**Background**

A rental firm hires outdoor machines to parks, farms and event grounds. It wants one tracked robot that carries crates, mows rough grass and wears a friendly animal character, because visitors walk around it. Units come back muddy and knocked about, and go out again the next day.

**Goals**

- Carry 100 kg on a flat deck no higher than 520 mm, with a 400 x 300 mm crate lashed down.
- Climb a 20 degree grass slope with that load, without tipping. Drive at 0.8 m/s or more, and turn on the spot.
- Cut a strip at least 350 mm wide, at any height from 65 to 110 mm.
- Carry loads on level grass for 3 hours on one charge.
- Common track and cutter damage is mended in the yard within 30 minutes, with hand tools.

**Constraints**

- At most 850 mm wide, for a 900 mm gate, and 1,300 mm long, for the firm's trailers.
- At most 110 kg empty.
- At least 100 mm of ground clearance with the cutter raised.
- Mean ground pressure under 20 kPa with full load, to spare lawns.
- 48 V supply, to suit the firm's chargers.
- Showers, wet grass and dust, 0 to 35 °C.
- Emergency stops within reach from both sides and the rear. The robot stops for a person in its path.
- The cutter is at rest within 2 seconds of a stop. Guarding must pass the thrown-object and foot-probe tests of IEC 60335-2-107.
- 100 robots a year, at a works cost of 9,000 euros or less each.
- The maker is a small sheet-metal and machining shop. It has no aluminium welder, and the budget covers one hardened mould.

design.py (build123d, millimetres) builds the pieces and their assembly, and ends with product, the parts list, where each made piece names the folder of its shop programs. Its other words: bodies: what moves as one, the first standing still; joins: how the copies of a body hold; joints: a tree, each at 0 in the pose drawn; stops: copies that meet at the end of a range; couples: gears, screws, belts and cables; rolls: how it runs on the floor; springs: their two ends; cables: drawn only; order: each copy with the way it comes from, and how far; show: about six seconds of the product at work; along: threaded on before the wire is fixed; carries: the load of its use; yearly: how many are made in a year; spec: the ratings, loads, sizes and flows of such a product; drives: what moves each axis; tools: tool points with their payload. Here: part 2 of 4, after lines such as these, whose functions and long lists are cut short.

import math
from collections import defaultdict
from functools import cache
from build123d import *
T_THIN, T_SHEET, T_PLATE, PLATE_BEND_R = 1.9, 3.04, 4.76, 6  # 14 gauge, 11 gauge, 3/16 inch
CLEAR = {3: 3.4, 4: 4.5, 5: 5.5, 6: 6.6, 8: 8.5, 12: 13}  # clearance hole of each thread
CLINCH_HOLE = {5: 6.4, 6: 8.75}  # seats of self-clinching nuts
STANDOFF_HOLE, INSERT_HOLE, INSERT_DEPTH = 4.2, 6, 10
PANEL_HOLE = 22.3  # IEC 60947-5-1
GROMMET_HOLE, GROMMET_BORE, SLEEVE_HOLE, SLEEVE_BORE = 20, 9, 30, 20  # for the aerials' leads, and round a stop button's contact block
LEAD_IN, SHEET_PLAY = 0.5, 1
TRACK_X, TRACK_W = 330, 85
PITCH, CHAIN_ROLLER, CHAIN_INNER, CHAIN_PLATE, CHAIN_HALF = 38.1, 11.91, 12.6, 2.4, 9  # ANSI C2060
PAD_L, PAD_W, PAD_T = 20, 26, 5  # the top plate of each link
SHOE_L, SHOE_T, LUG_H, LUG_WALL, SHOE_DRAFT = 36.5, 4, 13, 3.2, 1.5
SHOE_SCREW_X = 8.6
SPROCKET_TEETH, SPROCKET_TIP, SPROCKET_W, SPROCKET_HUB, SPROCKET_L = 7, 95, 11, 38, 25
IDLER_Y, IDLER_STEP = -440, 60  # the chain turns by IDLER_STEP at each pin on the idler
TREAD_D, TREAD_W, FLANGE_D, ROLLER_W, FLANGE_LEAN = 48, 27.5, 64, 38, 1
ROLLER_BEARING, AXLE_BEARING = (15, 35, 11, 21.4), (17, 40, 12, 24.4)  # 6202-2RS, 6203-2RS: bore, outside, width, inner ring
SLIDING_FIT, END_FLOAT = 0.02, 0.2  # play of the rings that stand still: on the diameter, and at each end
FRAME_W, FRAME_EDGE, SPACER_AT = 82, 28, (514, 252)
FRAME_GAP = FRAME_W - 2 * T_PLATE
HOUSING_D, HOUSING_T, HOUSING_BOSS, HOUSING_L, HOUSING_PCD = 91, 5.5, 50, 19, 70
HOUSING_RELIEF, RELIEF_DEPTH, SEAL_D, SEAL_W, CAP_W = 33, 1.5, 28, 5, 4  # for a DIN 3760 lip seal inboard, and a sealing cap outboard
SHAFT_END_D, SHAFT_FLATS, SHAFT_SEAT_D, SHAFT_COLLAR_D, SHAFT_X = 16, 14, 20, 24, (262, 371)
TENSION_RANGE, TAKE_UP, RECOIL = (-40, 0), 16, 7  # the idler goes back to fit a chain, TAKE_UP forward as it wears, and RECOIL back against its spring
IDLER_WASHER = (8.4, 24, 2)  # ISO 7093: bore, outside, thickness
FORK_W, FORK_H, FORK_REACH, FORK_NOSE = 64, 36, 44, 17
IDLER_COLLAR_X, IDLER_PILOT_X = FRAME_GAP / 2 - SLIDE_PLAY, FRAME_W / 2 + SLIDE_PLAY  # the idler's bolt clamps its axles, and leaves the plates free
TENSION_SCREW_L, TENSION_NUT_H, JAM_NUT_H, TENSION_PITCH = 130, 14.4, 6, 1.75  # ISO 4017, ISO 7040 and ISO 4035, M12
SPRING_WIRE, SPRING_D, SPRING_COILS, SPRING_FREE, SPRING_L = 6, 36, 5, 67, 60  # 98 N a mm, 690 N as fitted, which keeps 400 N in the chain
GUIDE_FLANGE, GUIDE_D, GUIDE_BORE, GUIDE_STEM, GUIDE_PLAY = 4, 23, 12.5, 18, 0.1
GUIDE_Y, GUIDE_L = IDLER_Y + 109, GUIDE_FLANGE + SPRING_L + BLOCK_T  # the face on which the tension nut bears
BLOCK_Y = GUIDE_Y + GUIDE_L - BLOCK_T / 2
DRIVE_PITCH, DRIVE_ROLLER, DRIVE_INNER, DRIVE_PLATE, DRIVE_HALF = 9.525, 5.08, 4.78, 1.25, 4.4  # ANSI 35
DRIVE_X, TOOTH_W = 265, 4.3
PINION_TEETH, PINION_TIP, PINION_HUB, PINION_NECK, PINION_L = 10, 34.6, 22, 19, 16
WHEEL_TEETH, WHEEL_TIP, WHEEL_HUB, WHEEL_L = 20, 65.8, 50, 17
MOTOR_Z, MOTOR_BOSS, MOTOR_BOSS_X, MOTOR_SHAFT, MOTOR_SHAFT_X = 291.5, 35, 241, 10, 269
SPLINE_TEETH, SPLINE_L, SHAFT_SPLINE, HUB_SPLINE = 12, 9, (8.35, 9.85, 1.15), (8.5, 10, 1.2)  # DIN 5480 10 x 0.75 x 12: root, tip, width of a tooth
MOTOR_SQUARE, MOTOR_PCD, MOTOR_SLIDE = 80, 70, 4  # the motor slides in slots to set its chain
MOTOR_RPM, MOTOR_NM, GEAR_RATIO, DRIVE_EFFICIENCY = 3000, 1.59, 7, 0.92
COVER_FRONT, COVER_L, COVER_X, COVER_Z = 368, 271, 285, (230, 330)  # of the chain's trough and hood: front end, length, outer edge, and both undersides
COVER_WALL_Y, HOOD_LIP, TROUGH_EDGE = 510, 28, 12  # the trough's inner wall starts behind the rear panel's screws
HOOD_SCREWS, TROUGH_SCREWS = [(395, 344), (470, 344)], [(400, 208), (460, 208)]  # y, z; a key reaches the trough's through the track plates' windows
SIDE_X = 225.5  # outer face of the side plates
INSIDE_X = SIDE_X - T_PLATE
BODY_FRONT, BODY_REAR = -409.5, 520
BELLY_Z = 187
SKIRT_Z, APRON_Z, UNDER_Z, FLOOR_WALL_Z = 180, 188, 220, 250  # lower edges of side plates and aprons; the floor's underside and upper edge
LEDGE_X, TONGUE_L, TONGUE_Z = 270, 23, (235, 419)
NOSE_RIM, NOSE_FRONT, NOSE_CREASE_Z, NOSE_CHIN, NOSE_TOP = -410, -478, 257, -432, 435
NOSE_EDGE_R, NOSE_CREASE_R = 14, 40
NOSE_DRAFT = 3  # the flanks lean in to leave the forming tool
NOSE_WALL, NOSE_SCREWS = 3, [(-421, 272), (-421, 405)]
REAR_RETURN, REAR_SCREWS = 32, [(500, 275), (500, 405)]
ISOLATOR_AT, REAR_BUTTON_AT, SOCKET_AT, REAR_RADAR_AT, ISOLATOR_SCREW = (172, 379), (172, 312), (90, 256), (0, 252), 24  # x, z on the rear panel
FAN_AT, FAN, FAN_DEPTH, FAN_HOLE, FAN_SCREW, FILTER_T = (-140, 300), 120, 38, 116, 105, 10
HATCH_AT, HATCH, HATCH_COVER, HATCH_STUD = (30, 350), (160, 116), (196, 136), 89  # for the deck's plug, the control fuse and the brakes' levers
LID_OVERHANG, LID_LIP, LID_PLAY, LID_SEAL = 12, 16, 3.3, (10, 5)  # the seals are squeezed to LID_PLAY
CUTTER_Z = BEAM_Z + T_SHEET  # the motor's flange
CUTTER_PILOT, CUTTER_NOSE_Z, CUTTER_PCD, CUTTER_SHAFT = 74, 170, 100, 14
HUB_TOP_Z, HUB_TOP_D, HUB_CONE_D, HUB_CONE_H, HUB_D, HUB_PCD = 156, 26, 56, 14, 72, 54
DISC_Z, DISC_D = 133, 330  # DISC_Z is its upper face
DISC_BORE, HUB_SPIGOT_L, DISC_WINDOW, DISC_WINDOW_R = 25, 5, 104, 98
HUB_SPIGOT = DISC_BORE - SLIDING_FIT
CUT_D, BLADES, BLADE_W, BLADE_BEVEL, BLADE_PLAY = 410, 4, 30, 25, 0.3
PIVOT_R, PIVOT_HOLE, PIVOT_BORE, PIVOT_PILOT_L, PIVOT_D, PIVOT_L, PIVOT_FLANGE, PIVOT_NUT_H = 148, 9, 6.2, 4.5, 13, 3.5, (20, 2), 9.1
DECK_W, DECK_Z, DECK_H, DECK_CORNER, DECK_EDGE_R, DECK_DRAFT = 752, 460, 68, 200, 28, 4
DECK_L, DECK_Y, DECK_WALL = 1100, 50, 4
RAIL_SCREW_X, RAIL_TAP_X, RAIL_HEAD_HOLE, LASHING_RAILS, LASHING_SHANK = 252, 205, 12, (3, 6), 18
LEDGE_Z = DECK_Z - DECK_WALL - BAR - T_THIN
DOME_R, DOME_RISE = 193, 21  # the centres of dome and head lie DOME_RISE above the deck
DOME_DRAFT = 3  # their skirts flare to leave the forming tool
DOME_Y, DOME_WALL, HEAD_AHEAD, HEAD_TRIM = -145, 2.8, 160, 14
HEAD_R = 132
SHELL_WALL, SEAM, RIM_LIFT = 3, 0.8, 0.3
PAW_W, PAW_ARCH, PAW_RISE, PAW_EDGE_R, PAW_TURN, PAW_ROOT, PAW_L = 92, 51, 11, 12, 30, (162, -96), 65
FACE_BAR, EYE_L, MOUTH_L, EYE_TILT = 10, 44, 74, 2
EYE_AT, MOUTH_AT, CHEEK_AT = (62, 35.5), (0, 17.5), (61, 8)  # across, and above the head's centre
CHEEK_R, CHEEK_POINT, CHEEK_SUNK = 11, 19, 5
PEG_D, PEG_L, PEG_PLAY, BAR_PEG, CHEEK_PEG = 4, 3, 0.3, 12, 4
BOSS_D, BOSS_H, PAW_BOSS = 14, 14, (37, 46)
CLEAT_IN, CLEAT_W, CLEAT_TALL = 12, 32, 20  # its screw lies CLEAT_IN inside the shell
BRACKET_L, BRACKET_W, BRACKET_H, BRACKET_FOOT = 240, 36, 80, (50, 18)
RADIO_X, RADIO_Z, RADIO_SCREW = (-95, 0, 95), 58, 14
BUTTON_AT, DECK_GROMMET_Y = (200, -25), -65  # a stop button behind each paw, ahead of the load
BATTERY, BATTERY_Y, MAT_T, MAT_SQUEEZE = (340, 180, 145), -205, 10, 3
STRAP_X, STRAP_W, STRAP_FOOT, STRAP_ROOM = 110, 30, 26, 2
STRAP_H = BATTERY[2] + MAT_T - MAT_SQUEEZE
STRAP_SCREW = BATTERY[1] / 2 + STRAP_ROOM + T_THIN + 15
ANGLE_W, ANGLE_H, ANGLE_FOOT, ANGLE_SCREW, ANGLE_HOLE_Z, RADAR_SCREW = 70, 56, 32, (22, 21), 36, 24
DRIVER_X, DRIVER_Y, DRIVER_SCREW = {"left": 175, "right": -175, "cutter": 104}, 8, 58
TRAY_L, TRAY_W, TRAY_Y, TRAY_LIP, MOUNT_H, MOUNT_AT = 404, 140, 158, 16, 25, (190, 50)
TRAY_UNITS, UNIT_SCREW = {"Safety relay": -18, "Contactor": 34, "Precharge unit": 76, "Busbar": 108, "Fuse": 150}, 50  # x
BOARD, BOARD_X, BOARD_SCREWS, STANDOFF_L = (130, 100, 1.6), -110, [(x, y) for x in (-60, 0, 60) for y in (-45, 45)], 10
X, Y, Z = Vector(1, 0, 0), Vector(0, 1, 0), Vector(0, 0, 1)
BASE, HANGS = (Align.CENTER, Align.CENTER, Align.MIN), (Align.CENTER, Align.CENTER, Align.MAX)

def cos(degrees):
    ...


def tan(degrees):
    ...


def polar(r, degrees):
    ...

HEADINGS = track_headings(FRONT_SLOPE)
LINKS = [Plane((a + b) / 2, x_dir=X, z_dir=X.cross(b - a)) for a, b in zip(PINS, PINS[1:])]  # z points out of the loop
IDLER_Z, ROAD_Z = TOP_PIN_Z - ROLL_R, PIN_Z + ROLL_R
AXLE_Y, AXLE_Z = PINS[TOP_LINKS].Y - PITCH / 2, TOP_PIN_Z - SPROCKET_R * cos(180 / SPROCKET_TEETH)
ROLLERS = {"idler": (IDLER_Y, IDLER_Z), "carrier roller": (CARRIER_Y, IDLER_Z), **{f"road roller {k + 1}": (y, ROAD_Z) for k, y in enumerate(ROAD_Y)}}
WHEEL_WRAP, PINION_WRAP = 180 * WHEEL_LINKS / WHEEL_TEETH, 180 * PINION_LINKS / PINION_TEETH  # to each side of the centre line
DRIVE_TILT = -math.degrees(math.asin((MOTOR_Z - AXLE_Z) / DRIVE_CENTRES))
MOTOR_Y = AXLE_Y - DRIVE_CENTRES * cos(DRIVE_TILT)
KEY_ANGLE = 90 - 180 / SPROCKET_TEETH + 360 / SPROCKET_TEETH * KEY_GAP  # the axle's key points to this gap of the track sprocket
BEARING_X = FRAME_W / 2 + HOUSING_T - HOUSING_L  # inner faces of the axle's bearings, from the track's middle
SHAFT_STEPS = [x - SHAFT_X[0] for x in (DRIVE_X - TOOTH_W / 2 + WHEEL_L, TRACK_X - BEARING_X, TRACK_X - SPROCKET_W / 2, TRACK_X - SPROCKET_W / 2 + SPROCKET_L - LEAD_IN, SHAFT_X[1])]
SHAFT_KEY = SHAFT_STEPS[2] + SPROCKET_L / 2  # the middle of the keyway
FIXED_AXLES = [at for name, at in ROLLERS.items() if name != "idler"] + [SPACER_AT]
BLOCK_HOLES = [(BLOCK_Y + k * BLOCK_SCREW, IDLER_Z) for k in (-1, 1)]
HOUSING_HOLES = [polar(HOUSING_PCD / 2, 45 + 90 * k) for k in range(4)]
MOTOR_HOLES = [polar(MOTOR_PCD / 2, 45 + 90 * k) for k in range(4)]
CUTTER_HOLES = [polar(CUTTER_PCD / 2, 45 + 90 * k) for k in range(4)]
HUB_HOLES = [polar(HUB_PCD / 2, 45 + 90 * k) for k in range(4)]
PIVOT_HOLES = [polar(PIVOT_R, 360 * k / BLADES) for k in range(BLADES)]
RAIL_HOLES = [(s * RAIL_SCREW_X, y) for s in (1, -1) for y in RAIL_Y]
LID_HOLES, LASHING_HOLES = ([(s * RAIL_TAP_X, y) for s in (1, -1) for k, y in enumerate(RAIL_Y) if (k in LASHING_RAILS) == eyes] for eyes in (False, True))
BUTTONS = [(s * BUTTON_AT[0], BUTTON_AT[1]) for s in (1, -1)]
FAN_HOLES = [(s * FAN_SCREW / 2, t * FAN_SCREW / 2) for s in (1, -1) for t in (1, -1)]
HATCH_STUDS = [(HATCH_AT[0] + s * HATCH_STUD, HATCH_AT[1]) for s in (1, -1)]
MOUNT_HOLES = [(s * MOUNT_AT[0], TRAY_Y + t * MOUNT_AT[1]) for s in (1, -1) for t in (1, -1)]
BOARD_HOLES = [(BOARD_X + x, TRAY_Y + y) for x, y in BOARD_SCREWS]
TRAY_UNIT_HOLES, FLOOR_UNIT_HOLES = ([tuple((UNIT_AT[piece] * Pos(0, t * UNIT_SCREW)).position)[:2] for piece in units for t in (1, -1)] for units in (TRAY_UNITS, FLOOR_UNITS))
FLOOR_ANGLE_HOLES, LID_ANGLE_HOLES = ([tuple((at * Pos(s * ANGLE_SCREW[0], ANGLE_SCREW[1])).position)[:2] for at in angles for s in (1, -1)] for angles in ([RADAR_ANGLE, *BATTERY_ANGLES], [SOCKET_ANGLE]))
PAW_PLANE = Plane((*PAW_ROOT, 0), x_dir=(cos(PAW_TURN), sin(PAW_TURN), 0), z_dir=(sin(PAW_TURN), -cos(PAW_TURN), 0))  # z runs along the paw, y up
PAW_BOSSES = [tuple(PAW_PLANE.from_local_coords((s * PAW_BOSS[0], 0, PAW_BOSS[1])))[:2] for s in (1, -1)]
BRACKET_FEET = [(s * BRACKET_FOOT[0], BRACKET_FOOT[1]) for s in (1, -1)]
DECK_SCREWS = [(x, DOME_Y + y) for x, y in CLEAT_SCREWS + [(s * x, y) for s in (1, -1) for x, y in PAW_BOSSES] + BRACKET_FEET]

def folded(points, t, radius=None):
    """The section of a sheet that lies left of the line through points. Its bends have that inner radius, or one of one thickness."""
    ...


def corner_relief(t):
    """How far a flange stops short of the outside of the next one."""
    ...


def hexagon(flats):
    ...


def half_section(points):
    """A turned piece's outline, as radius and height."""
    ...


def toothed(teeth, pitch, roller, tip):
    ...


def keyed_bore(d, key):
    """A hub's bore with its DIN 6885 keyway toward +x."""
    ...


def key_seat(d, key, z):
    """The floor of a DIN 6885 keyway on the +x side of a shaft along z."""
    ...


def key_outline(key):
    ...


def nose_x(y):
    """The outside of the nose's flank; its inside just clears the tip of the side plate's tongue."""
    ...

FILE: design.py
def nose_body(inset, past=0):
    """The nose as a solid, smaller by inset, and longer at its rim by past."""
    rim, front, lean = NOSE_RIM + past, NOSE_FRONT + inset, tan(NOSE_DRAFT)
    top, bottom = NOSE_TOP - inset, BELLY_Z + inset
    chin = math.degrees(math.atan2(NOSE_CHIN - NOSE_FRONT, NOSE_CREASE_Z - BELLY_Z))
    rise, shift = inset * tan(chin / 2), inset * tan((90 - chin) / 2)
    with BuildPart() as body:
        with BuildSketch(Plane.YZ) as side:
            Polygon((rim, bottom - past * lean), (rim, top + past * lean), (front, top - (NOSE_RIM - front) * lean), (front, NOSE_CREASE_Z + rise),
                    (NOSE_CHIN + shift, bottom + (NOSE_RIM - NOSE_CHIN - shift) * lean), align=None)
            fillet(side.vertices().sort_by_distance((front, NOSE_CREASE_Z))[0], NOSE_CREASE_R - inset)
            fillet([side.vertices().sort_by_distance(p)[0] for p in ((front, top), (NOSE_CHIN, bottom))], 1.5 * NOSE_EDGE_R - inset)
        extrude(amount=LEDGE_X, both=True)
        with BuildSketch():
            Polygon(*[(s * (nose_x(y) - inset), y) for s, y in ((1, front - 1), (1, rim + 1), (-1, rim + 1), (-1, front - 1))], align=None)
        extrude(amount=DECK_Z, mode=Mode.INTERSECT)
        fillet([e for e in body.edges() if abs(e.center().X) > SIDE_X / 2 and e.center().Y < rim - 1], NOSE_EDGE_R - inset)
    return body.part


@cache
def make_nose_cover():
    with BuildPart() as nose:
        add(nose_body(0))
        add(nose_body(NOSE_WALL, 1), mode=Mode.SUBTRACT)
        with Locations(Plane.YZ):
            with Locations(*NOSE_SCREWS):
                Hole(CLEAR[5] / 2)
    return nose.part


@cache
def make_rear_panel():
    """Its face is y = 0."""
    bottom = FLOOR_WALL_Z + SHEET_PLAY
    with BuildPart() as panel:
        extrude(Plane.XY.offset(bottom) * folded([(INSIDE_X, -REAR_RETURN), (INSIDE_X, 0), (-INSIDE_X, 0), (-INSIDE_X, -REAR_RETURN)], T_THIN), LEDGE_Z - LID_PLAY - bottom, dir=Z)
        with BuildSketch(Plane.XZ):  # an apron over the floor's end
            with Locations((0, bottom)):
                RectangleRounded(2 * (INSIDE_X - corner_relief(T_THIN)), 2 * (bottom - APRON_Z), T_SHEET)
        extrude(amount=T_THIN)
        with Locations(Plane.YZ):
            with Locations(*[(y - BODY_REAR, z) for y, z in REAR_SCREWS]):
                Hole(CLINCH_HOLE[5] / 2)
        with BuildSketch(Plane.XZ):
            with Locations(ISOLATOR_AT, SOCKET_AT, REAR_BUTTON_AT, REAR_RADAR_AT):
                Circle(PANEL_HOLE / 2)
            for at, screw in ((ISOLATOR_AT, ISOLATOR_SCREW), (REAR_RADAR_AT, RADAR_SCREW)):
                with Locations(at):
                    with GridLocations(2 * screw, 1, 2, 1):
                        Circle(CLEAR[5] / 2)
            with Locations(FAN_AT):
                Circle(FAN_HOLE / 2)
                with Locations(*FAN_HOLES):
                    Circle(CLEAR[4] / 2)
            with Locations(HATCH_AT):
                RectangleRounded(*HATCH, 12)
            with Locations(*HATCH_STUDS):
                Circle(5 / 2)
        extrude(amount=T_THIN, mode=Mode.SUBTRACT)
    return panel.part


@cache
def make_chain_hood():
    """Roofs a drive chain; its flange's face is x = 0. Its holes are even, so that one piece serves on both sides."""
    with BuildPart() as hood:
        extrude(Plane.XZ * folded([(0, HOOD_LIP), (0, 0), (COVER_X - SIDE_X, 0)], T_THIN), COVER_L / 2, both=True)
        with Locations(Plane.YZ):
            with Locations(*[(t * (COVER_FRONT + COVER_L / 2 - y), z - COVER_Z[1]) for y, z in HOOD_SCREWS for t in (1, -1)]):
                Hole(CLEAR[5] / 2)
    return hood.part


@cache
def make_left_chain_trough():
    """Shuts in a drive chain from below, ahead and behind, and from inside where the side plate has ended."""
    under, top, rear, relief = COVER_Z[0], COVER_Z[1] - SHEET_PLAY, COVER_FRONT + COVER_L, corner_relief(T_THIN)
    (first, low), (last, _) = TROUGH_SCREWS
    with BuildPart() as trough:
        extrude(Plane.YZ.offset(SIDE_X + relief) * folded([(COVER_FRONT, top), (COVER_FRONT, under), (rear, under), (rear, top)], T_THIN), COVER_X - SIDE_X - relief, dir=X)
        extrude(Plane.XZ.offset(-COVER_WALL_Y) * folded([(SIDE_X, top), (SIDE_X, under), (COVER_X, under)], T_THIN), rear - relief - COVER_WALL_Y, dir=Y)
        extrude(Plane.XZ.offset(TROUGH_EDGE - first) * folded([(COVER_X, under + T_THIN), (SIDE_X, under + T_THIN), (SIDE_X, low - TROUGH_EDGE)], T_THIN), last - first + 2 * TROUGH_EDGE, dir=Y)
        with Locations(Plane.YZ.offset(SIDE_X)):
            with Locations(*TROUGH_SCREWS):
                Hole(CLEAR[5] / 2)
    return trough.part


@cache
def make_right_chain_trough():
    with BuildPart() as trough:
        add(make_left_chain_trough())
        mirror(about=Plane.YZ, mode=Mode.REPLACE)
    return trough.part


@cache
def make_hatch_cover():
    with BuildPart() as cover:
        with BuildSketch():
            RectangleRounded(*HATCH_COVER, 12)
            with GridLocations(2 * HATCH_STUD, 1, 2, 1):
                Circle(CLEAR[5] / 2, mode=Mode.SUBTRACT)
        extrude(amount=T_THIN)
    return cover.part


@cache
def make_body_lid():
    """Keeps off rain and cuttings; the body is not watertight, and drains at the floor's ends. Its underside is z = 0."""
    rear = BODY_REAR + LID_PLAY
    with BuildPart() as lid:
        extrude(Plane.YZ * folded([(BODY_FRONT - LID_OVERHANG, 0), (rear, 0), (rear, -LID_LIP)], T_THIN), LEDGE_X, both=True)
        fillet(lid.edges().filter_by(Axis.Z).group_by(Axis.Y)[0], 6)
        for places, d in ((RAIL_HOLES + LID_HOLES, CLEAR[6]), (LID_ANGLE_HOLES, CLINCH_HOLE[5]), ([(0, DECK_GROMMET_Y)], GROMMET_HOLE), (BUTTONS, SLEEVE_HOLE)):
            with Locations(*places):
                Hole(d / 2)
    return lid.part


@cache
def make_angle_bracket():
    """Stops the battery on each side, and carries the front radar and the deck's socket. Its face is y = 0."""
    with BuildPart() as bracket:
        extrude(Plane.YZ * folded([(0, ANGLE_H), (0, 0), (ANGLE_FOOT, 0)], T_SHEET), ANGLE_W / 2, both=True)
        fillet(bracket.edges().filter_by(Axis.Y).group_by(Axis.Z)[-1], 6)
        with Locations(*[(s * ANGLE_SCREW[0], ANGLE_SCREW[1]) for s in (1, -1)]):
            Hole(CLEAR[5] / 2)
        with Locations(Plane.XZ * Pos(0, ANGLE_HOLE_Z)):
            Hole(PANEL_HOLE / 2)
            with GridLocations(2 * RADAR_SCREW, 1, 2, 1):
                Hole(CLEAR[5] / 2)
    return bracket.part


@cache
def make_battery_strap():
    w, h = BATTERY[1] / 2 + STRAP_ROOM, STRAP_H
    foot = w + T_THIN + STRAP_FOOT
    with BuildPart() as strap:
        extrude(Plane.YZ * folded([(-foot, 0), (-w, 0), (-w, h), (w, h), (w, 0), (foot, 0)], T_THIN), STRAP_W / 2, both=True)
        with GridLocations(1, 2 * STRAP_SCREW, 1, 2):
            Hole(CLEAR[5] / 2)
    return strap.part


@cache
def make_battery_mat():
    with BuildPart() as mat:
        with BuildSketch():
            RectangleRounded(BATTERY[0], BATTERY[1], 10)
            RectangleRounded(BATTERY[0] - 80, BATTERY[1] - 80, 10, mode=Mode.SUBTRACT)
        extrude(amount=MAT_T)
    return mat.part


@cache
def make_electronics_tray():
    """Its upper face is z = 0."""
    w = TRAY_W / 2
    with BuildPart() as tray:
        extrude(Plane.YZ * folded([(w, -TRAY_LIP), (w, 0), (-w, 0), (-w, -TRAY_LIP)], T_THIN), TRAY_L / 2, both=True)
        for places, d in ((MOUNT_HOLES, CLEAR[5]), (TRAY_UNIT_HOLES, CLINCH_HOLE[5]), (BOARD_HOLES, STANDOFF_HOLE)):
            with Locations(*[(x, y - TRAY_Y) for x, y in places]):
                Hole(d / 2)
    return tray.part


@cache
def make_control_board():
    with BuildPart() as board:
        with BuildSketch():
            Rectangle(*BOARD[:2])
            with Locations(*BOARD_SCREWS):
                Circle(3.2 / 2, mode=Mode.SUBTRACT)
        extrude(amount=BOARD[2])
    return board.part


# ================================================================ cutter
HUB_H = HUB_TOP_Z - DISC_Z
CUTTER_KEY_Z = HUB_H / 2  # above the disc


@cache
def make_cutter_hub():
    """The disc bears on z = 0."""
    bore, c = CUTTER_SHAFT / 2, LEAD_IN
    with BuildPart() as hub:
        revolve(half_section([(bore, -HUB_SPIGOT_L), (HUB_SPIGOT / 2 - c, -HUB_SPIGOT_L), (HUB_SPIGOT / 2, c - HUB_SPIGOT_L), (HUB_SPIGOT / 2, 0), (HUB_D / 2, 0), (HUB_D / 2, HUB_H - HUB_CONE_H),
                              (HUB_CONE_D / 2, HUB_H - HUB_CONE_H), (HUB_TOP_D / 2, HUB_H), (bore + c, HUB_H), (bore, HUB_H - c)]), Axis.Z)
        extrude(keyed_bore(CUTTER_SHAFT - 1, 5).moved(Pos(0.5, 0)), HUB_H, both=True, mode=Mode.SUBTRACT)
        with Locations(*HUB_HOLES):
            Hole(6 / 2)
    return hub.part


@cache
def make_cutter_disc(small=0):
    """Light enough for the motor's brake to stop it in two seconds. Its bore and the pivots' holes are reamed, so that it runs in balance."""
    with BuildPart() as disc:
        with BuildSketch():
            Circle(DISC_D / 2)
            with PolarLocations(DISC_WINDOW_R, BLADES, 180 / BLADES):
                Circle(DISC_WINDOW / 2, mode=Mode.SUBTRACT)
            for places, d in (([(0, 0)], DISC_BORE - small), (PIVOT_HOLES, PIVOT_HOLE - small), (HUB_HOLES, CLEAR[6])):
                with Locations(*places):
                    Circle(d / 2, mode=Mode.SUBTRACT)
        extrude(amount=T_PLATE)
    return disc.part


def pivot_outline():
    """From its end in the disc: the pilot, the journal on which a blade swings, and the flange under the blade."""
    pilot, journal, flange, c = (PIVOT_HOLE - SLIDING_FIT) / 2, PIVOT_D / 2, PIVOT_FLANGE[0] / 2, LEAD_IN
    return [(pilot - c, PIVOT_PILOT_L), (pilot, PIVOT_PILOT_L - c), (pilot, 0), (journal, 0), (journal, -PIVOT_L), (flange, -PIVOT_L), (flange, -PIVOT_L - PIVOT_FLANGE[1])]


@cache
def make_blade_pivot():
    """The disc's underside is z = 0. The pilot takes the shear, and the screw only holds it in."""
    outline = pivot_outline()
    with BuildPart() as pivot:
        revolve(half_section([(0, outline[0][1]), *outline, (0, outline[-1][1])]), Axis.Z)
        Hole(PIVOT_BORE / 2)
    return pivot.part


def blade_blank():
    """Its pivot is the origin."""
    with BuildSketch() as blank:
        Circle(BLADE_W / 2)
        Rectangle(math.sqrt(CUT_D**2 - BLADE_W**2) / 2 - PIVOT_R, BLADE_W, align=(Align.MIN, Align.CENTER))
        Circle((PIVOT_D + BLADE_PLAY) / 2, mode=Mode.SUBTRACT)
    return blank.sketch


@cache
def make_blade():
    """Flies out as the cutter turns, and swings back under the disc from a stone. The cutter turns clockwise from above, so that its drag tightens the screw in the shaft's end."""
    w = BLADE_W / 2
    with BuildPart() as blade:
        extrude(blade_blank(), T_SHEET)
        with BuildSketch(Plane.YZ):
            Polygon((-w, 0), (T_SHEET / tan(BLADE_BEVEL) - w, T_SHEET), (-w, T_SHEET), align=None)
        extrude(amount=CUT_D, both=True, mode=Mode.SUBTRACT)
    return blade.part


# ================================================================ deck and character
def deck_body(inset, past=0):
    """The deck as a solid whose top is z = 0, smaller by inset, and deeper by past."""
    less = inset - past * tan(DECK_DRAFT)
    with BuildPart() as body:
        with BuildSketch(Plane.XY.offset(-DECK_H - past)):
            RectangleRounded(DECK_W - 2 * less, DECK_L - 2 * less, DECK_CORNER - less)
        extrude(amount=DECK_H + past - inset, taper=DECK_DRAFT)
        fillet(body.edges().group_by(Axis.Z)[-1], DECK_EDGE_R - inset)
    return body.part


DECK_HOLES = [((x, y - DECK_Y), d) for places, d in ((DECK_SCREWS + LASHING_HOLES, CLEAR[6]), (RAIL_HOLES, RAIL_HEAD_HOLE), (BUTTONS, 22.5), ([(0, DECK_GROMMET_Y)], GROMMET_HOLE)) for x, y in places]


@cache
def make_deck():
    with BuildPart() as deck:
        add(deck_body(0))
        add(deck_body(DECK_WALL, 1), mode=Mode.SUBTRACT)
        for at, d in DECK_HOLES:
            with Locations(at):
                Hole(d / 2)
    return deck.part


def skirt_radius(r, z):
    return r / cos(DOME_DRAFT) + (DOME_RISE - z) * tan(DOME_DRAFT)


def ball_body(r, past=0):
    """A ball on a short skirt that stands on z = 0, or goes below it by past."""
    with BuildPart() as body:
        with BuildSketch(Plane.XZ):
            with BuildLine():
                arc = CenterArc((0, DOME_RISE), r, DOME_DRAFT, 90 - DOME_DRAFT)
                Polyline(arc @ 1, (0, -past), (skirt_radius(r, -past), -past), arc @ 0)
            make_face()
        revolve(axis=Axis.Z)
    return body.part.rotate(Axis.Z, 90)


@cache
def make_dome():
    with BuildPart() as dome:
        add(ball_body(DOME_R, past=-RIM_LIFT))
        add(ball_body(DOME_R - DOME_WALL, past=1), mode=Mode.SUBTRACT)
    return dome.part


def shell_cleat(shell_r):
    """Glued inside the skirt of a formed shell, whose axis is the origin. It holds the rim just clear of the deck."""
    r, screw, angle = shell_r - DOME_WALL - 0.1, shell_r - CLEAT_IN, math.degrees(CLEAT_W / shell_r)
    with BuildPart() as cleat:
        section = half_section([(screw - BOSS_D / 2, 0), (skirt_radius(r, 0), 0), (skirt_radius(r, CLEAT_TALL), CLEAT_TALL), (r - SHELL_WALL, CLEAT_TALL), (screw - BOSS_D / 2, BOSS_H)])
        revolve(section.rotate(Axis.Z, -angle / 2), Axis.Z, angle)
        with Locations((screw, 0)):
            Hole(INSERT_HOLE / 2, INSERT_DEPTH)
    return cleat.part


@cache
def make_dome_cleat():
    return shell_cleat(DOME_R)


@cache
def make_head_cleat():
    return shell_cleat(HEAD_R)


def on_face(across, up, turn=0):
    """A place on the head, whose base is the origin; z points out of the face."""
    out = Vector(across, -math.sqrt(HEAD_R**2 - across**2 - up**2), up)
    return Plane(out + Z * DOME_RISE, x_dir=Z.cross(out), z_dir=out).location * Rot(0, 0, turn)


EYES = [on_face(s * EYE_AT[0], EYE_AT[1], -s * EYE_TILT) for s in (1, -1)]
MOUTH = on_face(*MOUTH_AT)
CHEEKS = [on_face(s * CHEEK_AT[0], CHEEK_AT[1], -s * 90) for s in (1, -1)]  # one drop points down, the other up
PEG_HOLES = [place * Pos(s * peg, 0, 0) for places, peg in (([*EYES, MOUTH], BAR_PEG), (CHEEKS, CHEEK_PEG)) for place in places for s in (1, -1)]


@cache
def make_head():
    """Its back is trimmed in a plane just short of the dome."""
    with BuildPart() as head:
        add(ball_body(HEAD_R, past=-RIM_LIFT))
        add(ball_body(HEAD_R - DOME_WALL, past=1), mode=Mode.SUBTRACT)
        split(bisect_by=Plane.XZ.offset(-HEAD_TRIM))
        with Locations(*PEG_HOLES):
            Hole((PEG_D + PEG_PLAY) / 2, 2 * DOME_WALL)
    return head.part


def face_bar(length):
    """A half-round bar along x that follows the head, with two pegs behind it."""
    r, centre = FACE_BAR / 2, Axis((0, 0, -HEAD_R), Y)
    half = math.degrees(math.asin((length / 2 - r) / HEAD_R))
    with BuildSketch(Plane.YZ) as round_back:
        Circle(r)
        split(bisect_by=Plane.XZ, keep=Keep.BOTTOM)
    with BuildPart() as end:
        Sphere(r, 0, 90, 180, align=None, rotation=(0, 0, -90))
    with BuildPart() as bar:
        revolve(round_back.sketch.rotate(centre, -half), centre, 2 * half)
        add([end.part.rotate(centre, half), end.part.rotate(Axis.Z, 180).rotate(centre, -half)])
        with Locations((BAR_PEG, 0, 1), (-BAR_PEG, 0, 1)):
            Cylinder(PEG_D / 2, PEG_L + 1, align=HANGS)
    return bar.part


@cache
def make_eye():
    return face_bar(EYE_L)


@cache
def make_mouth():
    return face_bar(MOUTH_L)


@cache
def make_cheek():
    """A drop that points to +x."""
    middle = -2.5
    with BuildPart() as cheek:
        with BuildSketch(Plane.XY.offset(-CHEEK_SUNK)):
            with BuildLine():
                arc = CenterArc((middle, 0), CHEEK_R, 180, -100)
                TangentArc(arc @ 1, (middle + CHEEK_POINT, 0), tangent=arc % 1)
                Line((middle + CHEEK_POINT, 0), arc @ 0)
            make_face()
        revolve(axis=Axis((0, 0, -CHEEK_SUNK), X), revolution_arc=180)
        with Locations((0, 0, -HEAD_R)):
            Cylinder(HEAD_R + 0.1, 2 * (CHEEK_R + CHEEK_POINT), rotation=(0, 90, 0), mode=Mode.SUBTRACT)
        with Locations((CHEEK_PEG, 0, 1), (-CHEEK_PEG, 0, 1)):
            Cylinder(PEG_D / 2, PEG_L + 1, align=HANGS)
    return cheek.part


def paw_body(inset, past=0):
    """An arch that runs out of the dome, with a rounded end."""
    w = PAW_W / 2 - inset
    with BuildPart() as body:
        with BuildSketch(PAW_PLANE.offset(-PAW_L)):
            with BuildLine():
                EllipticalCenterArc((0, PAW_RISE), w, PAW_ARCH - inset, start_angle=0, arc_size=180)
                Polyline((-w, PAW_RISE), (-w, -past), (w, -past), (w, PAW_RISE))
            make_face()
        extrude(amount=2 * PAW_L - inset, dir=PAW_PLANE.z_dir)
        end = body.faces().sort_by(Axis(PAW_PLANE.origin, PAW_PLANE.z_dir))[-1]
        fillet(end.edges().sort_by(Axis.Z)[1:], PAW_EDGE_R - inset)
    return body.part


@cache
def make_left_paw():
    """The dome's axis is the origin."""
    with BuildPart() as paw:
        add(paw_body(0))
        add(paw_body(SHELL_WALL, 1), mode=Mode.SUBTRACT)
        add(ball_body(DOME_R + SEAM, past=2), mode=Mode.SUBTRACT)
        add(paw.solids().sort_by_distance((*PAW_BOSSES[0], 0))[0], mode=Mode.REPLACE)
        with Locations(*PAW_BOSSES):
            Cylinder(BOSS_D / 2, BOSS_H, align=BASE)
            Hole(INSERT_HOLE / 2, INSERT_DEPTH)
    return paw.part


@cache
def make_right_paw():
    with BuildPart() as paw:
        add(make_left_paw())
        mirror(about=Plane.YZ, mode=Mode.REPLACE)
    return paw.part


@cache
def make_aerial_bracket():
    """Of plastic, so that the aerials see all round. The radios hang on its front, y = 0."""
    with BuildPart() as bracket:
        Box(BRACKET_L, SHELL_WALL, BRACKET_H, align=(Align.CENTER, Align.MIN, Align.MIN))
        fillet(bracket.edges().filter_by(Axis.Y).group_by(Axis.Z)[-1], 8)
        Box(BRACKET_L, BRACKET_W, SHELL_WALL, align=(Align.CENTER, Align.MIN, Align.MIN))
        with BuildSketch(*[Plane.YZ.offset(x) for x, _ in BRACKET_FEET]):
            Polygon((0, 0), (BRACKET_W, 0), (BRACKET_W, SHELL_WALL), (SHELL_WALL, RADIO_Z), (0, RADIO_Z), align=None)
        extrude(amount=SHELL_WALL / 2, both=True)
        with Locations(*BRACKET_FEET):
            Cylinder(BOSS_D / 2, BOSS_H, align=BASE)
            Hole(INSERT_HOLE / 2, INSERT_DEPTH)
        with Locations(Plane.XZ):
            with Locations(*[(x + s * RADIO_SCREW, RADIO_Z) for x in RADIO_X for s in (1, -1)]):
                Hole(CLEAR[3] / 2)
    return bracket.part


# ================================================================ standard parts
BUTTON_HEADS = {3: (5.7, 1.65, 2), 4: (7.6, 2.2, 2.5), 5: (9.5, 2.75, 3), 6: (10.5, 3.3, 4), 8: (14, 4.4, 5)}  # ISO 7380: across, high, key
FLATS = {6: 10, 8: 13, 12: 18, 22: 27}
FLANGES = {6: (14.2, 1.1), 8: (17.8, 1.2)}  # ISO 7043, ISO 4161 and ISO 7380-2: across, thick


@cache
def button_screw(d, length):
    across, high, key = BUTTON_HEADS[d]
    with BuildPart() as screw:
        revolve(half_section([(0, -length), (d / 2, -length), (d / 2, 0), (across / 2, 0), (across / 2, 0.15 * high), (0.42 * across, 0.55 * high), (0.62 * key, high), (0, high)]), Axis.Z)
        extrude(Pos(0, 0, high) * hexagon(key), -0.6 * high, mode=Mode.SUBTRACT)
    return screw.part


@cache
def hex_bolt(d, length):
    with BuildPart() as bolt:
        Cylinder(d / 2, length, align=HANGS)
        extrude(hexagon(FLATS[d]), 0.625 * d)
    return bolt.part


@cache
def set_screw(d, length):
    with BuildPart() as screw:
        Cylinder(d / 2, length, align=HANGS)
        extrude(hexagon(d / 2), -d / 2, mode=Mode.SUBTRACT)
    return screw.part


@cache
def nut(d, high):
    with BuildPart() as part:
        extrude(hexagon(FLATS[d]), high)
        Hole(d / 2)
    return part.part


def flanged(fastener, d):
    """Its flange reaches over a pilot's hole."""
    with BuildPart() as part:
        add(fastener)
        add(ring(d, FLANGES[d][0], 0, FLANGES[d][1]))
    return part.part


@cache
def ring(bore, outside, low, high):
    with BuildPart() as part:
        revolve(half_section([(bore / 2, low), (outside / 2, low), (outside / 2, high), (bore / 2, high)]), Axis.Z)
    return part.part


@cache
def clinch_nut(d):
    across, high = {5: (8.7, 2), 6: (11, 4)}[d]
    with BuildPart() as part:
        Cylinder(across / 2, high, align=BASE)
        Cylinder(CLINCH_HOLE[d] / 2, 0.9, align=HANGS)
        Hole(d / 2)
    return part.part


@cache
def clinch_stud(d, length):
    """Its head lies flush in the sheet, at z = 0."""
    with BuildPart() as stud:
        Cylinder(d / 2, length, align=BASE)
        chamfer(stud.edges().sort_by(Axis.Z)[-1], d / 10)
    return stud.part


@cache
def make_knurled_nut():  # DIN 466 M5
    with BuildPart() as part:
        revolve(half_section([(2.5, 0), (5, 0), (5, 6.5), (10, 6.5), (10, 11.5), (2.5, 11.5)]), Axis.Z)
    return part.part


@cache
def make_lashing_eye():  # the head of DIN 580 M6, on a shank that ends short of the lid
    with BuildPart() as eye:
        with Locations(Plane.YZ * Pos(0, 19)):
            Torus(14, 4)
        Cylinder(10, 6, align=BASE)
        Cylinder(3, LASHING_SHANK, align=HANGS)
    return eye.part

@cache
def make_axle_cap():
    with BuildPart() as cap:
        Cylinder(SEAL_D / 2, CAP_W, align=HANGS)
    return cap.part


def inner_ring(bearing):
    return ring(bearing[0], bearing[3], 0, bearing[2])


def outer_ring(bearing):
    return ring(bearing[3] + 0.1, bearing[1], 0, bearing[2])


@cache
def parallel_key(key):
    with BuildPart() as part:
        extrude(key_outline(key), key)
    return part.part


@cache
def grommet(wall, hole=GROMMET_HOLE, bore=GROMMET_BORE):
    groove, barb, lip = hole / 2, hole / 2 + 0.6, hole / 2 + 3
    with BuildPart() as part:
        revolve(half_section([(bore / 2, -2), (groove - 0.5, -2), (barb, 0), (groove, 0), (groove, wall), (lip, wall), (lip, wall + 2), (bore / 2, wall + 2)]), Axis.Z)
    return part.part


@cache
def make_lid_seal():
    with BuildPart() as seal:
        Box(2 * (INSIDE_X - corner_relief(T_THIN)), *LID_SEAL, align=HANGS)
    return seal.part


def tapped(d, *holes, male=False, pitch=None):
    """The threads of a piece; each hole is its mouth, its way in and its depth."""
    pitch = pitch or {3: 0.5, 4: 0.7, 5: 0.8, 6: 1, 8: 1.25}[d]
    return [{"male": male, "d": d, "pitch": pitch, "from": tuple(Vector(at)), "to": tuple(Vector(at) + way * depth)} for at, way, depth in holes]


# ================================================================ bought units
def spline(root, tip, width):
    """The involute flanks of DIN 5480 are drawn straight"""
    with BuildSketch() as section:
        with PolarLocations(0, SPLINE_TEETH):
            Rectangle(tip, width, align=(Align.MIN, Align.CENTER))
        Circle(tip / 2, mode=Mode.INTERSECT)
        Circle(root / 2)
    return section.sketch


def chain_sprocket(teeth, tip, hub, neck, length, screw):
    """ANSI 35, without its bore: a hub on one side, and a set screw on +y."""
    with BuildPart() as wheel:
        extrude(toothed(teeth, DRIVE_PITCH, DRIVE_ROLLER, tip), TOOTH_W)
        Cylinder(neck / 2, length, align=BASE)
        with Locations((0, 0, length)):
            Cylinder(hub / 2, length - TOOTH_W - 4, align=HANGS)
        with Locations(Plane((0, 0, length - screw), z_dir=Y)):
            Cylinder(screw / 2, hub, align=BASE, mode=Mode.SUBTRACT)
    return wheel.part


@cache
def make_pinion():
    """A spline under its teeth drives it, and the plain bore of its hub centres it."""
    with BuildPart() as pinion:
        add(chain_sprocket(PINION_TEETH, PINION_TIP, PINION_HUB, PINION_NECK, PINION_L, 4))
        extrude(spline(*HUB_SPLINE), PINION_L, mode=Mode.SUBTRACT)
        with Locations((0, 0, PINION_L)):
            Hole(MOTOR_SHAFT / 2, PINION_L - SPLINE_L)
    return pinion.part


@cache
def make_chain_wheel():
    with BuildPart() as wheel:
        add(chain_sprocket(WHEEL_TEETH, WHEEL_TIP, WHEEL_HUB, WHEEL_HUB, WHEEL_L, 6))
        extrude(hexagon(SHAFT_FLATS), WHEEL_L, mode=Mode.SUBTRACT)
    return wheel.part


PLUG_H, BOARD_PLUG_H, POLE_PITCH = 14, 7, 5.08
MOTOR_PLUGS, LEVER_AT, LEVER_H = {"phases": -80, "encoder": -108, "brake": -136}, -172, 96  # along the gearmotor
CUTTER_MOTOR_H, CUTTER_BRAKE_H, CUTTER_PLUGS = 125, 30, {"phases": (22, 16), "encoder": (22, -16), "brake": (-22, 0)}
DRIVER_H, DRIVER_PLUGS = 38, {"plus": (-14, 38), "minus": (14, 38), "phases": (0, 14), "encoder": (0, -12), "bus": (-14, -36), "torque off": (14, -36)}
BATTERY_PLUGS = {"plus": (60, 60), "minus": (20, 60), "charge": (-50, 60)}
UNITS = {  # width, length and height of the case, and its terminals
    "Safety relay": (45, 80, 62, {"board": (-11, 10), "torque off": (-11, -30), "front radar": (-11, -10), "rear radar": (-11, 30), "coil": (11, -10), "deck": (11, 30), "button": (11, 10)}),
    "Contactor": (46, 70, 58, {"in": (14, 24), "out": (14, -24), "in tap": (14, 8), "out tap": (14, -8), "coil": (-12, -10)}),
    "Precharge unit": (28, 80, 30, {"in": (0, 8), "out": (0, -8), "board": (0, 30)}),
    "Busbar": (24, 84, 16, {"battery": (0, -32), "cutter": (0, -16), "left": (0, 0), "right": (0, 16), "converter": (0, 32)}),
    "Fuse": (32, 80, 28, {"in": (0, -26), "out": (0, 26)}),
    "Fuse block": (56, 84, 30, {"in": (0, 28), "right": (-18, -4), "cutter": (0, -20), "left": (18, -4)}),
    "Converter": (60, 84, 32, {"plus": (14, -26), "minus": (-14, -26), "out": (0, 26)}),
    "Control fuse": (16, 60, 22, {"in": (0, -18), "out": (0, 18)}),
}


@cache
def make_gearmotor():
    """From the flange inward: planetary reducer, motor, brake, encoder. Its plugs and the brake's release lever stand on +y."""
    boss, w = MOTOR_BOSS_X - INSIDE_X, MOTOR_SQUARE
    with BuildPart() as motor:
        for square, across, start, end in ((True, w, 0, -14), (False, w - 4, -14, -62), (True, w, -62, -154), (False, w - 6, -154, -186), (False, w - 24, -186, -196)):
            with BuildSketch(Plane.XY.offset(start)):
                RectangleRounded(across, across, 9) if square else Circle(across / 2)
            extrude(amount=end - start)
        Cylinder(MOTOR_BOSS / 2, boss, align=BASE)
        with Locations(*[Plane((0, w / 2 + PLUG_H, z), z_dir=Y) for z in MOTOR_PLUGS.values()]):
            Cylinder(8, PLUG_H + 6, align=HANGS)
        with Locations(Plane((0, LEVER_H, LEVER_AT), z_dir=Y)):  # it latches when pulled, and is drawn at rest as part of the case
            Cylinder(4, LEVER_H, align=HANGS)
            Cylinder(8, 24, align=HANGS)
        with Locations((0, 0, boss)):
            Hole(MOTOR_SHAFT / 2 + 0.05, boss + 30)
        with Locations((0, 0, -20)):
            Cylinder(12.05, 20.1, mode=Mode.SUBTRACT)
        with Locations(*MOTOR_HOLES):
            Hole(6 / 2, 12)
    return motor.part


@cache
def make_gearmotor_shaft():
    """Plain where the chain's pull bends it; the spline lies under the pinion's teeth."""
    plain = DRIVE_X + TOOTH_W / 2 - SPLINE_L - INSIDE_X
    with BuildPart() as shaft:
        with Locations((0, 0, -20)):
            Cylinder(12, 20)
            Cylinder(MOTOR_SHAFT / 2, plain + 20, align=BASE)
        extrude(spline(*SHAFT_SPLINE), MOTOR_SHAFT_X - INSIDE_X)
    return shaft.part


@cache
def make_cutter_motor():
    """Its flange is z = 0, its nose goes down through the roof, and its brake sits on top."""
    with BuildPart() as motor:
        Cylinder(60, 14, align=BASE)
        Cylinder(48, CUTTER_MOTOR_H, align=BASE)
        Cylinder(42, CUTTER_MOTOR_H + CUTTER_BRAKE_H, align=BASE)
        with BuildSketch(Plane.XY.offset(14)):
            with PolarLocations(50, 24):
                Rectangle(10, 3)
        extrude(amount=CUTTER_MOTOR_H - 26)
        Cylinder(CUTTER_PILOT / 2, CUTTER_Z - CUTTER_NOSE_Z, align=HANGS)
        with Locations(*[(*at, CUTTER_MOTOR_H + CUTTER_BRAKE_H) for at in CUTTER_PLUGS.values()]):
            Cylinder(8, PLUG_H, align=BASE)
        Hole(10.05, 30)
        with Locations((0, 0, 60)):
            Cylinder(25.05, 70.1, mode=Mode.SUBTRACT)
        with Locations(*CUTTER_HOLES):
            Hole(6 / 2, 12)
    return motor.part


CUTTER_SHAFT_END = DISC_Z - HUB_SPIGOT_L + 0.5 - CUTTER_Z


@cache
def make_cutter_rotor():
    shoulder = HUB_TOP_Z - CUTTER_Z
    with BuildPart() as rotor:
        revolve(half_section([(0, CUTTER_SHAFT_END), (CUTTER_SHAFT / 2, CUTTER_SHAFT_END), (CUTTER_SHAFT / 2, shoulder), (10, shoulder), (10, 25), (25, 25), (25, 95), (0, 95)]), Axis.Z)
        extrude(key_seat(CUTTER_SHAFT, 5, DISC_Z + CUTTER_KEY_Z - CUTTER_Z) * key_outline(5), 5, mode=Mode.SUBTRACT)
        with Locations((0, 0, CUTTER_SHAFT_END)):
            Hole(5 / 2, 12.5)
    return rotor.part


def cased_unit(width, length, height, plugs, screw):
    """A case on a foot with a screw hole at each end, and its terminals or plugs on top."""
    with BuildPart() as unit:
        with BuildSketch():
            RectangleRounded(width, 2 * screw + 16, 4)
            with GridLocations(1, 2 * screw, 1, 2):
                Circle(CLEAR[5] / 2, mode=Mode.SUBTRACT)
        extrude(amount=4)
        with BuildSketch():
            RectangleRounded(width, length, 3)
        extrude(amount=height)
        with Locations(*[(*at, height) for at in plugs.values()]):
            Box(12, 12, PLUG_H, align=BASE)
    return unit.part


@cache
def make_motor_driver():
    return cased_unit(60, 98, DRIVER_H, DRIVER_PLUGS, DRIVER_SCREW)


@cache
def electric_unit(piece):
    return cased_unit(*UNITS[piece], UNIT_SCREW)


@cache
def make_battery():
    with BuildPart() as battery:
        with BuildSketch():
            RectangleRounded(BATTERY[0], BATTERY[1], 10)
        extrude(amount=BATTERY[2])
        with Locations(*[(*at, BATTERY[2]) for at in BATTERY_PLUGS.values()]):
            Cylinder(9, PLUG_H, align=BASE)
    return battery.part


@cache
def make_rubber_mount():
    with BuildPart() as mount:
        Cylinder(9, MOUNT_H, align=BASE)
        with Locations((0, 0, 0), (0, 0, MOUNT_H)):
            Hole(5 / 2, 10)
    return mount.part


ISOLATOR_DEPTH, ISOLATOR_STUD, SOCKET_DEPTH, BUTTON_DEPTH = 46, 12, 32, 42


@cache
def make_isolator():
    """Its flange bears on the inside of the panel at z = 0; its key stands outside."""
    with BuildPart() as switch:
        with BuildSketch():
            SlotOverall(2 * ISOLATOR_SCREW + 16, 30)
        extrude(amount=-10)
        Cylinder(20, ISOLATOR_DEPTH - PLUG_H, align=HANGS)
        with GridLocations(2 * ISOLATOR_STUD, 1, 2, 1):
            Cylinder(6, ISOLATOR_DEPTH, align=HANGS)
        Cylinder(11, 12, align=BASE)
        Box(6, 20, 32, align=BASE)
        with GridLocations(2 * ISOLATOR_SCREW, 1, 2, 1):
            Hole(5 / 2, 10)
    return switch.part


@cache
def make_charge_socket():
    with BuildPart() as socket:
        revolve(half_section([(0, -SOCKET_DEPTH), (8, -SOCKET_DEPTH), (8, -16), (11, -16), (11, 0), (15, 0), (15, 3), (12, 3), (12, 12), (9, 12), (9, 2), (0, 2)]), Axis.Z)
    return socket.part


@cache
def make_stop_button():
    with BuildPart() as button:
        revolve(half_section([(0, -BUTTON_DEPTH), (10, -BUTTON_DEPTH), (10, -16), (11, -16), (11, 0), (15, 0), (15, 9), (9, 9), (9, 16), (20, 16), (20, 24), (13, 29), (0, 30)]), Axis.Z)
    return button.part


DECK_PLUG, DECK_PLUG_L, DECK_PLUG_THREAD = 26, 40, 20


@cache
def make_deck_socket():
    with BuildPart() as socket:
        revolve(half_section([(0, -SOCKET_DEPTH), (9, -SOCKET_DEPTH), (9, -16), (11, -16), (11, 0), (15, 0), (15, 3), (DECK_PLUG_THREAD / 2, 3), (DECK_PLUG_THREAD / 2, 15), (0, 15)]), Axis.Z)
    return socket.part


@cache
def make_deck_plug():
    """Its coupling ring is drawn as one with its body"""
    with BuildPart() as plug:
        revolve(half_section([(DECK_PLUG_THREAD / 2, 0), (DECK_PLUG / 2, 0), (DECK_PLUG / 2, 22), (9, DECK_PLUG_L), (0, DECK_PLUG_L), (0, 13), (DECK_PLUG_THREAD / 2, 13)]), Axis.Z)
    return plug.part


RADAR, RADAR_PLUG = (66, 44, 24), 14


@cache
def make_radar():
    """Its back is z = 0, and its plug passes through the wall that it is screwed to."""
    with BuildPart() as radar:
        with BuildSketch():
            RectangleRounded(*RADAR[:2], 6)
        extrude(amount=RADAR[2])
        Cylinder(PANEL_HOLE / 2 - 0.15, RADAR_PLUG, align=HANGS)
        with GridLocations(2 * RADAR_SCREW, 1, 2, 1):
            Hole(5 / 2, 10)
    return radar.part


@cache
def make_fan():
    """Its inlet is z = 0. The rotor is drawn as one with the frame"""
    with BuildPart() as fan:
        with BuildSketch():
            RectangleRounded(FAN, FAN, 6)
            Circle(FAN_HOLE / 2, mode=Mode.SUBTRACT)
            Circle(22)
            with PolarLocations(FAN_HOLE / 3, 7):
                Rectangle(FAN_HOLE / 3 + 2, 4)
        extrude(amount=-FAN_DEPTH)
        with Locations(*FAN_HOLES):
            Hole(4 / 2, 10)
    return fan.part


@cache
def make_fan_filter():
    """A louvred frame; the mat inside it is not drawn"""
    with BuildPart() as frame:
        with BuildSketch():
            RectangleRounded(FAN + 4, FAN + 4, 6)
            with GridLocations(1, 10, 1, 10):
                Rectangle(FAN_SCREW - 14, 7, mode=Mode.SUBTRACT)
            with Locations(*FAN_HOLES):
                Circle(CLEAR[4] / 2, mode=Mode.SUBTRACT)
        extrude(amount=FILTER_T)
    return frame.part


RADIO = (40, 14, 36)


@cache
def make_radio():
    """Its back is y = 0, and its plug stands on top."""
    with BuildPart() as radio:
        Box(*RADIO, align=(Align.CENTER, Align.MAX, Align.CENTER))
        fillet(radio.edges().filter_by(Axis.Y), 3)
        with Locations((0, -RADIO[1] / 2, RADIO[2] / 2)):
            Cylinder(4, 8, align=BASE)
        with Locations(Plane.XZ):
            with GridLocations(2 * RADIO_SCREW, 1, 2, 1):
                Hole(3 / 2, 8)
    return radio.part


# ================================================================ where each copy goes, and in which order
PLACES, BODIES, JOINS = defaultdict(list), defaultdict(list, frame=[]), []
JOINTS, COUPLES, STOPS, SPRINGS, DRIVES, WHEELS = [], [], [], [], [], []


def put(piece, *places, body="frame"):
    """Places copies of a piece, and gives their names."""
    copies = [f"{piece}-{len(PLACES[piece]) + k + 1}" for k in range(len(places))]
    PLACES[piece] += places
    BODIES[body] += copies
    return copies


def facing(at, way, x=None):
    return Plane(at, x_dir=x, z_dir=way).location


def step(copies, way=None, travel=60):
    return {"put": copies, "from": tuple(way), "travel": travel} if way is not None else {"put": copies}


def fit(piece, seats, way, travel=25, body="frame"):
    """The step that brings screws or nuts to their seats from that way."""
    return step(put(piece, *[facing(at, way) for at in seats], body=body), way, travel)


def joined(one_step, host, how):
    JOINS.extend([copy, host[0], how] for copy in one_step["put"])
    return one_step


def aside(name, steps, way=None, travel=60):
    """Builds a group on the bench, then brings it."""
    return [{"group": name, "steps": steps}, step(["@" + name], way, travel)]


def hinge(name, on, at, axis, **more):
    JOINTS.append({"name": name, "type": "hinge", "on": on, "moves": name, "at": tuple(at), "axis": tuple(axis), **more})


def slide(name, on, at, axis, stops, **more):
    """stops: the two copies that meet at each end of its range."""
    hinge(name, on, at, axis, **{"type": "slide", "range": tuple(stops), **more})
    STOPS.extend({"joint": name, "at": end, "between": pair} for end, pair in stops.items())


def clinch(d, seats, way, host, body="frame"):
    return joined(fit(f"Clinch nut M{d}", seats, way, 10, body), host, "press")


def across(x, holes):
    return [(x, y, z) for y, z in holes]


def level(z, holes):
    return [(x, y, z) for x, y in holes]


def behind(y, holes):
    return [(x, y, z) for x, z in holes]


def flat_at(x):
    """The place of a flat piece whose x and y are the robot's y and z."""
    return Plane.YZ.offset(x).location


def roller_steps(name, centre, on):
    """A roller with its bearings pressed in."""
    roller = put("Roller", facing(centre, X), body=name)
    steps = [step(roller)]
    for way in (X, -X):
        seat = facing(centre + way * (ROLLER_W / 2 - ROLLER_BEARING[2]), way)
        rings = put("Roller bearing outer", seat, body=name) + put("Roller bearing inner", seat, body=on)
        JOINS.append([rings[0], roller[0], "press"])
        steps.append(step(rings, way, 20))
    hinge(name, on, centre, X)
    return steps, roller[0]


def plate_steps(piece, middle, way):
    """A track plate with its bearing housing; way points out of the frame."""
    face = middle + way.X * FRAME_W / 2
    centre = Vector(face + way.X * HOUSING_T, AXLE_Y, AXLE_Z)
    housing = put("Bearing housing", facing(centre, -way, Y))
    plate = put(piece, flat_at(min(face, face - way.X * T_PLATE)))
    holes = across(face - way.X * T_PLATE, [(AXLE_Y + y, AXLE_Z + z) for y, z in HOUSING_HOLES])
    return [step(plate), step(housing, way, 30), fit("Screw M5x10", holes, -way)], plate[0], housing, centre


def idler_steps(side, middle, chain, plate):
    """The idler in its fork. The fork's screw and nut set the spring, and the spring keeps the chain taut and gives way to a stone."""
    centre, tension, recoil = Vector(middle, *ROLLERS["idler"]), f"{side} tension", f"{side} recoil"
    seat = Vector(middle, GUIDE_Y, IDLER_Z)
    fork = put("Tension fork", Pos(centre), body=tension)
    screw = fit("Tension screw", [centre + Y * FORK_REACH], -Y, TENSION_SCREW_L + 10, tension)
    adjuster = step(put("Tension nut", facing(seat, -Y), body=f"{side} tension nut"), Y, GUIDE_L)
    guide, spring = put("Spring guide", facing(seat, Y), body=recoil), put("Recoil spring", facing(seat + Y * GUIDE_FLANGE, Y))
    block = put("Tension block", Pos(middle, BLOCK_Y, IDLER_Z))
    jam_nut = fit("Jam nut", [centre + Y * (FORK_REACH + T_SHEET)], Y, TENSION_SCREW_L + 10, tension)
    steps, roller = roller_steps(f"{side} idler", centre, tension)
    axles = [joined(fit("Idler axle", [centre], way, 50, tension), fork, "press") for way in (X, -X)]
    sliders = [joined(step(put("Idler slider", facing(centre + way * FRAME_GAP / 2, way, Y), body=tension), way, 15), axle["put"], "press") for way, axle in zip((X, -X), axles)]
    steps += aside(f"{side} fork", [step(fork), screw, jam_nut, adjuster], Y, 80) + axles + sliders + [step(part, Y, GUIDE_L + 10) for part in (guide, spring, block)]
    slide(recoil, "frame", centre, -Y, {-RECOIL: [guide[0], block[0]], 0: [roller, chain]})
    backed_off = 360 * (GUIDE_Y - TENSION_NUT_H - IDLER_Y - FORK_REACH - T_SHEET - JAM_NUT_H) / TENSION_PITCH
    seated = [adjuster["put"][0], guide[0]]
    slide(tension, recoil, centre, -Y, {TENSION_RANGE[0]: [sliders[middle > 0]["put"][0], plate], TENSION_RANGE[1]: [roller, chain]}, after={f"{side} tension nut": backed_off}, holds_by=seated)
    slide(f"{side} tension nut", tension, centre, -Y, {0: seated, backed_off: [adjuster["put"][0], jam_nut["put"][0]]}, type="screw", pitch=TENSION_PITCH)
    SPRINGS.append({"copy": spring[0], "from": [recoil, tuple(seat + Y * GUIDE_FLANGE)], "to": ["frame", tuple(seat + Y * (GUIDE_FLANGE + SPRING_L))]})
    return steps, roller


def track_steps(side, s):
    """One track unit, stacked on its inner plate: each axle stands in that plate by its pilot."""
    middle, out, axle = s * TRACK_X, X * s, f"{side} sprocket"
    hinge(axle, "frame", (middle, AXLE_Y, AXLE_Z), X)
    steps, inner, housing, mouth = plate_steps("Inner track plate", middle, -out)

    shaft = facing((s * SHAFT_X[0], AXLE_Y, AXLE_Z), out, Vector(0, *polar(1, KEY_ANGLE)))
    key_way = Plane(shaft).x_dir
    sprocket = put("Track sprocket", shaft * Pos(0, 0, SHAFT_STEPS[2]), body=axle)
    spindle = put("Drive shaft", shaft, body=axle)
    bearings = []
    for way in (out, -out):
        seat = facing(Vector(middle, AXLE_Y, AXLE_Z) + way * BEARING_X, way)
        rings = put("Axle bearing outer", seat) + put("Axle bearing inner", seat, body=axle)
        JOINS.append([rings[1], spindle[0], "press"])
        bearings.append(step(rings, way, 50))
    steps += aside(f"{side} axle", [
        step(spindle),
        step(put("Key 6x6x20", shaft * key_seat(SHAFT_SEAT_D, 6, SHAFT_KEY).location, body=axle), key_way, 15),
        step(sprocket, out, 70),
        step(put("Sprocket spacer", shaft * Pos(0, 0, SHAFT_STEPS[2] + SPROCKET_L), body=axle), out, 40), *bearings], out, 70)
    steps.append(joined(fit("Axle seal", [mouth], -out, 30), housing, "press"))

    chain = put("Track chain", Pos(middle, 0, 0))
    for name, (y, z) in ROLLERS.items():
        centre = Vector(middle, y, z)
        if name == "idler":
            group, roller = idler_steps(side, middle, chain[0], inner)
            steps += aside(f"{side} idler", group, out, 80) + [fit("Screw M6x16", across(middle - s * FRAME_W / 2, BLOCK_HOLES), -out)]
        else:
            group, roller = roller_steps(f"{side} {name}", centre, "frame")
            steps += [step(put("Half axle", facing(centre, -out)), out, 80), *aside(f"{side} {name}", group, out, 80), fit("Half axle", [centre], out, 45)]
        COUPLES.append({"follows": f"{side} {name}", "drive": axle, "between": [roller, sprocket[0]], "belt": chain[0]})
        if "road" in name:
            WHEELS.append([f"{side} {name}", roller])
    steps.append(fit("Frame spacer", [(middle, *SPACER_AT)], out, 80))

    group, _, housing, mouth = plate_steps("Outer track plate", middle, out)
    steps += aside(f"{side} outer plate", group, out, 40) + [joined(fit("Axle cap", [mouth], out), housing, "press"), fit("Screw M6x16", across(middle + s * FRAME_W / 2, BLOCK_HOLES), out)]
    for fixed, sprung, way, travel in (("Axle bolt", "Idler bolt", out, 110), ("Axle nut", "Idler nut", -out, 25)):
        seat = Vector(middle, *ROLLERS["idler"]) + way * IDLER_PILOT_X
        steps += [fit(fixed, across(middle + way.X * FRAME_W / 2, FIXED_AXLES), way, travel),
                  fit("Idler washer", [seat], way, 25, f"{side} tension"), fit(sprung, [seat + way * IDLER_WASHER[2]], way, travel, f"{side} tension")]

    steps.append({"put": chain, "in_place": "wound"})
    for heading in dict.fromkeys(HEADINGS):
        links = [link.offset(CHAIN_HALF + PAD_T).location for link, h in zip(LINKS, HEADINGS) if h == heading]
        backs, way = [Pos(middle, 0, 0) * link for link in links], Plane(links[0]).z_dir
        steps += [step(put("Track shoe", *backs), way, 25), step(put("Shoe screw", *[back * Pos(t * SHOE_SCREW_X, 0, SHOE_T) for back in backs for t in (1, -1)]), way, 25)]

    wheel_at = facing((s * (DRIVE_X - TOOTH_W / 2), AXLE_Y, AXLE_Z), out, key_way)
    wheel = put("Chain wheel", wheel_at, body=axle)
    steps += [step(wheel, -out, 30), fit("Set screw M6x16", [(wheel_at * Pos(0, SHAFT_FLATS / 2 - SLIDING_FIT + 16, WHEEL_L - 6)).position], Plane(wheel_at).y_dir, 20, axle)]
    return steps, wheel[0]


def drive_steps(side, s):
    """A gearmotor from inside the body, and its pinion from outside."""
    out, body = X * s, f"{side} motor shaft"
    flange = Vector(s * INSIDE_X, MOTOR_Y, MOTOR_Z)
    gap = Vector(0, *polar(1, DRIVE_TILT + PINION_WRAP))
    unit = put("Gearmotor", facing(flange, out, Y * s)) + put("Gearmotor shaft", facing(flange, out, gap), body=body)
    pinion_at = facing((s * (DRIVE_X + TOOTH_W / 2), MOTOR_Y, MOTOR_Z), -out, gap)
    pinion = put("Pinion", pinion_at, body=body)
    hinge(body, "frame", flange, X)
    ratio = GEAR_RATIO * WHEEL_TEETH / PINION_TEETH
    rated = round(MOTOR_NM * ratio * DRIVE_EFFICIENCY, 1)
    DRIVES.append({"joint": f"{side} sprocket", "by": unit, "rated": rated, "peak": 2 * rated, "speed": round(6 * MOTOR_RPM / ratio), "brake": True})
    return [step(unit, -out, 49), fit("Screw M6x16", across(s * SIDE_X, [(MOTOR_Y + y, MOTOR_Z + z) for y, z in MOTOR_HOLES]), out), step(pinion, out, 30),
            fit("Set screw M4x6", [(pinion_at * Pos(0, MOTOR_SHAFT / 2 + 6, PINION_L - 4)).position], Plane(pinion_at).y_dir, 12, body)], pinion[0]
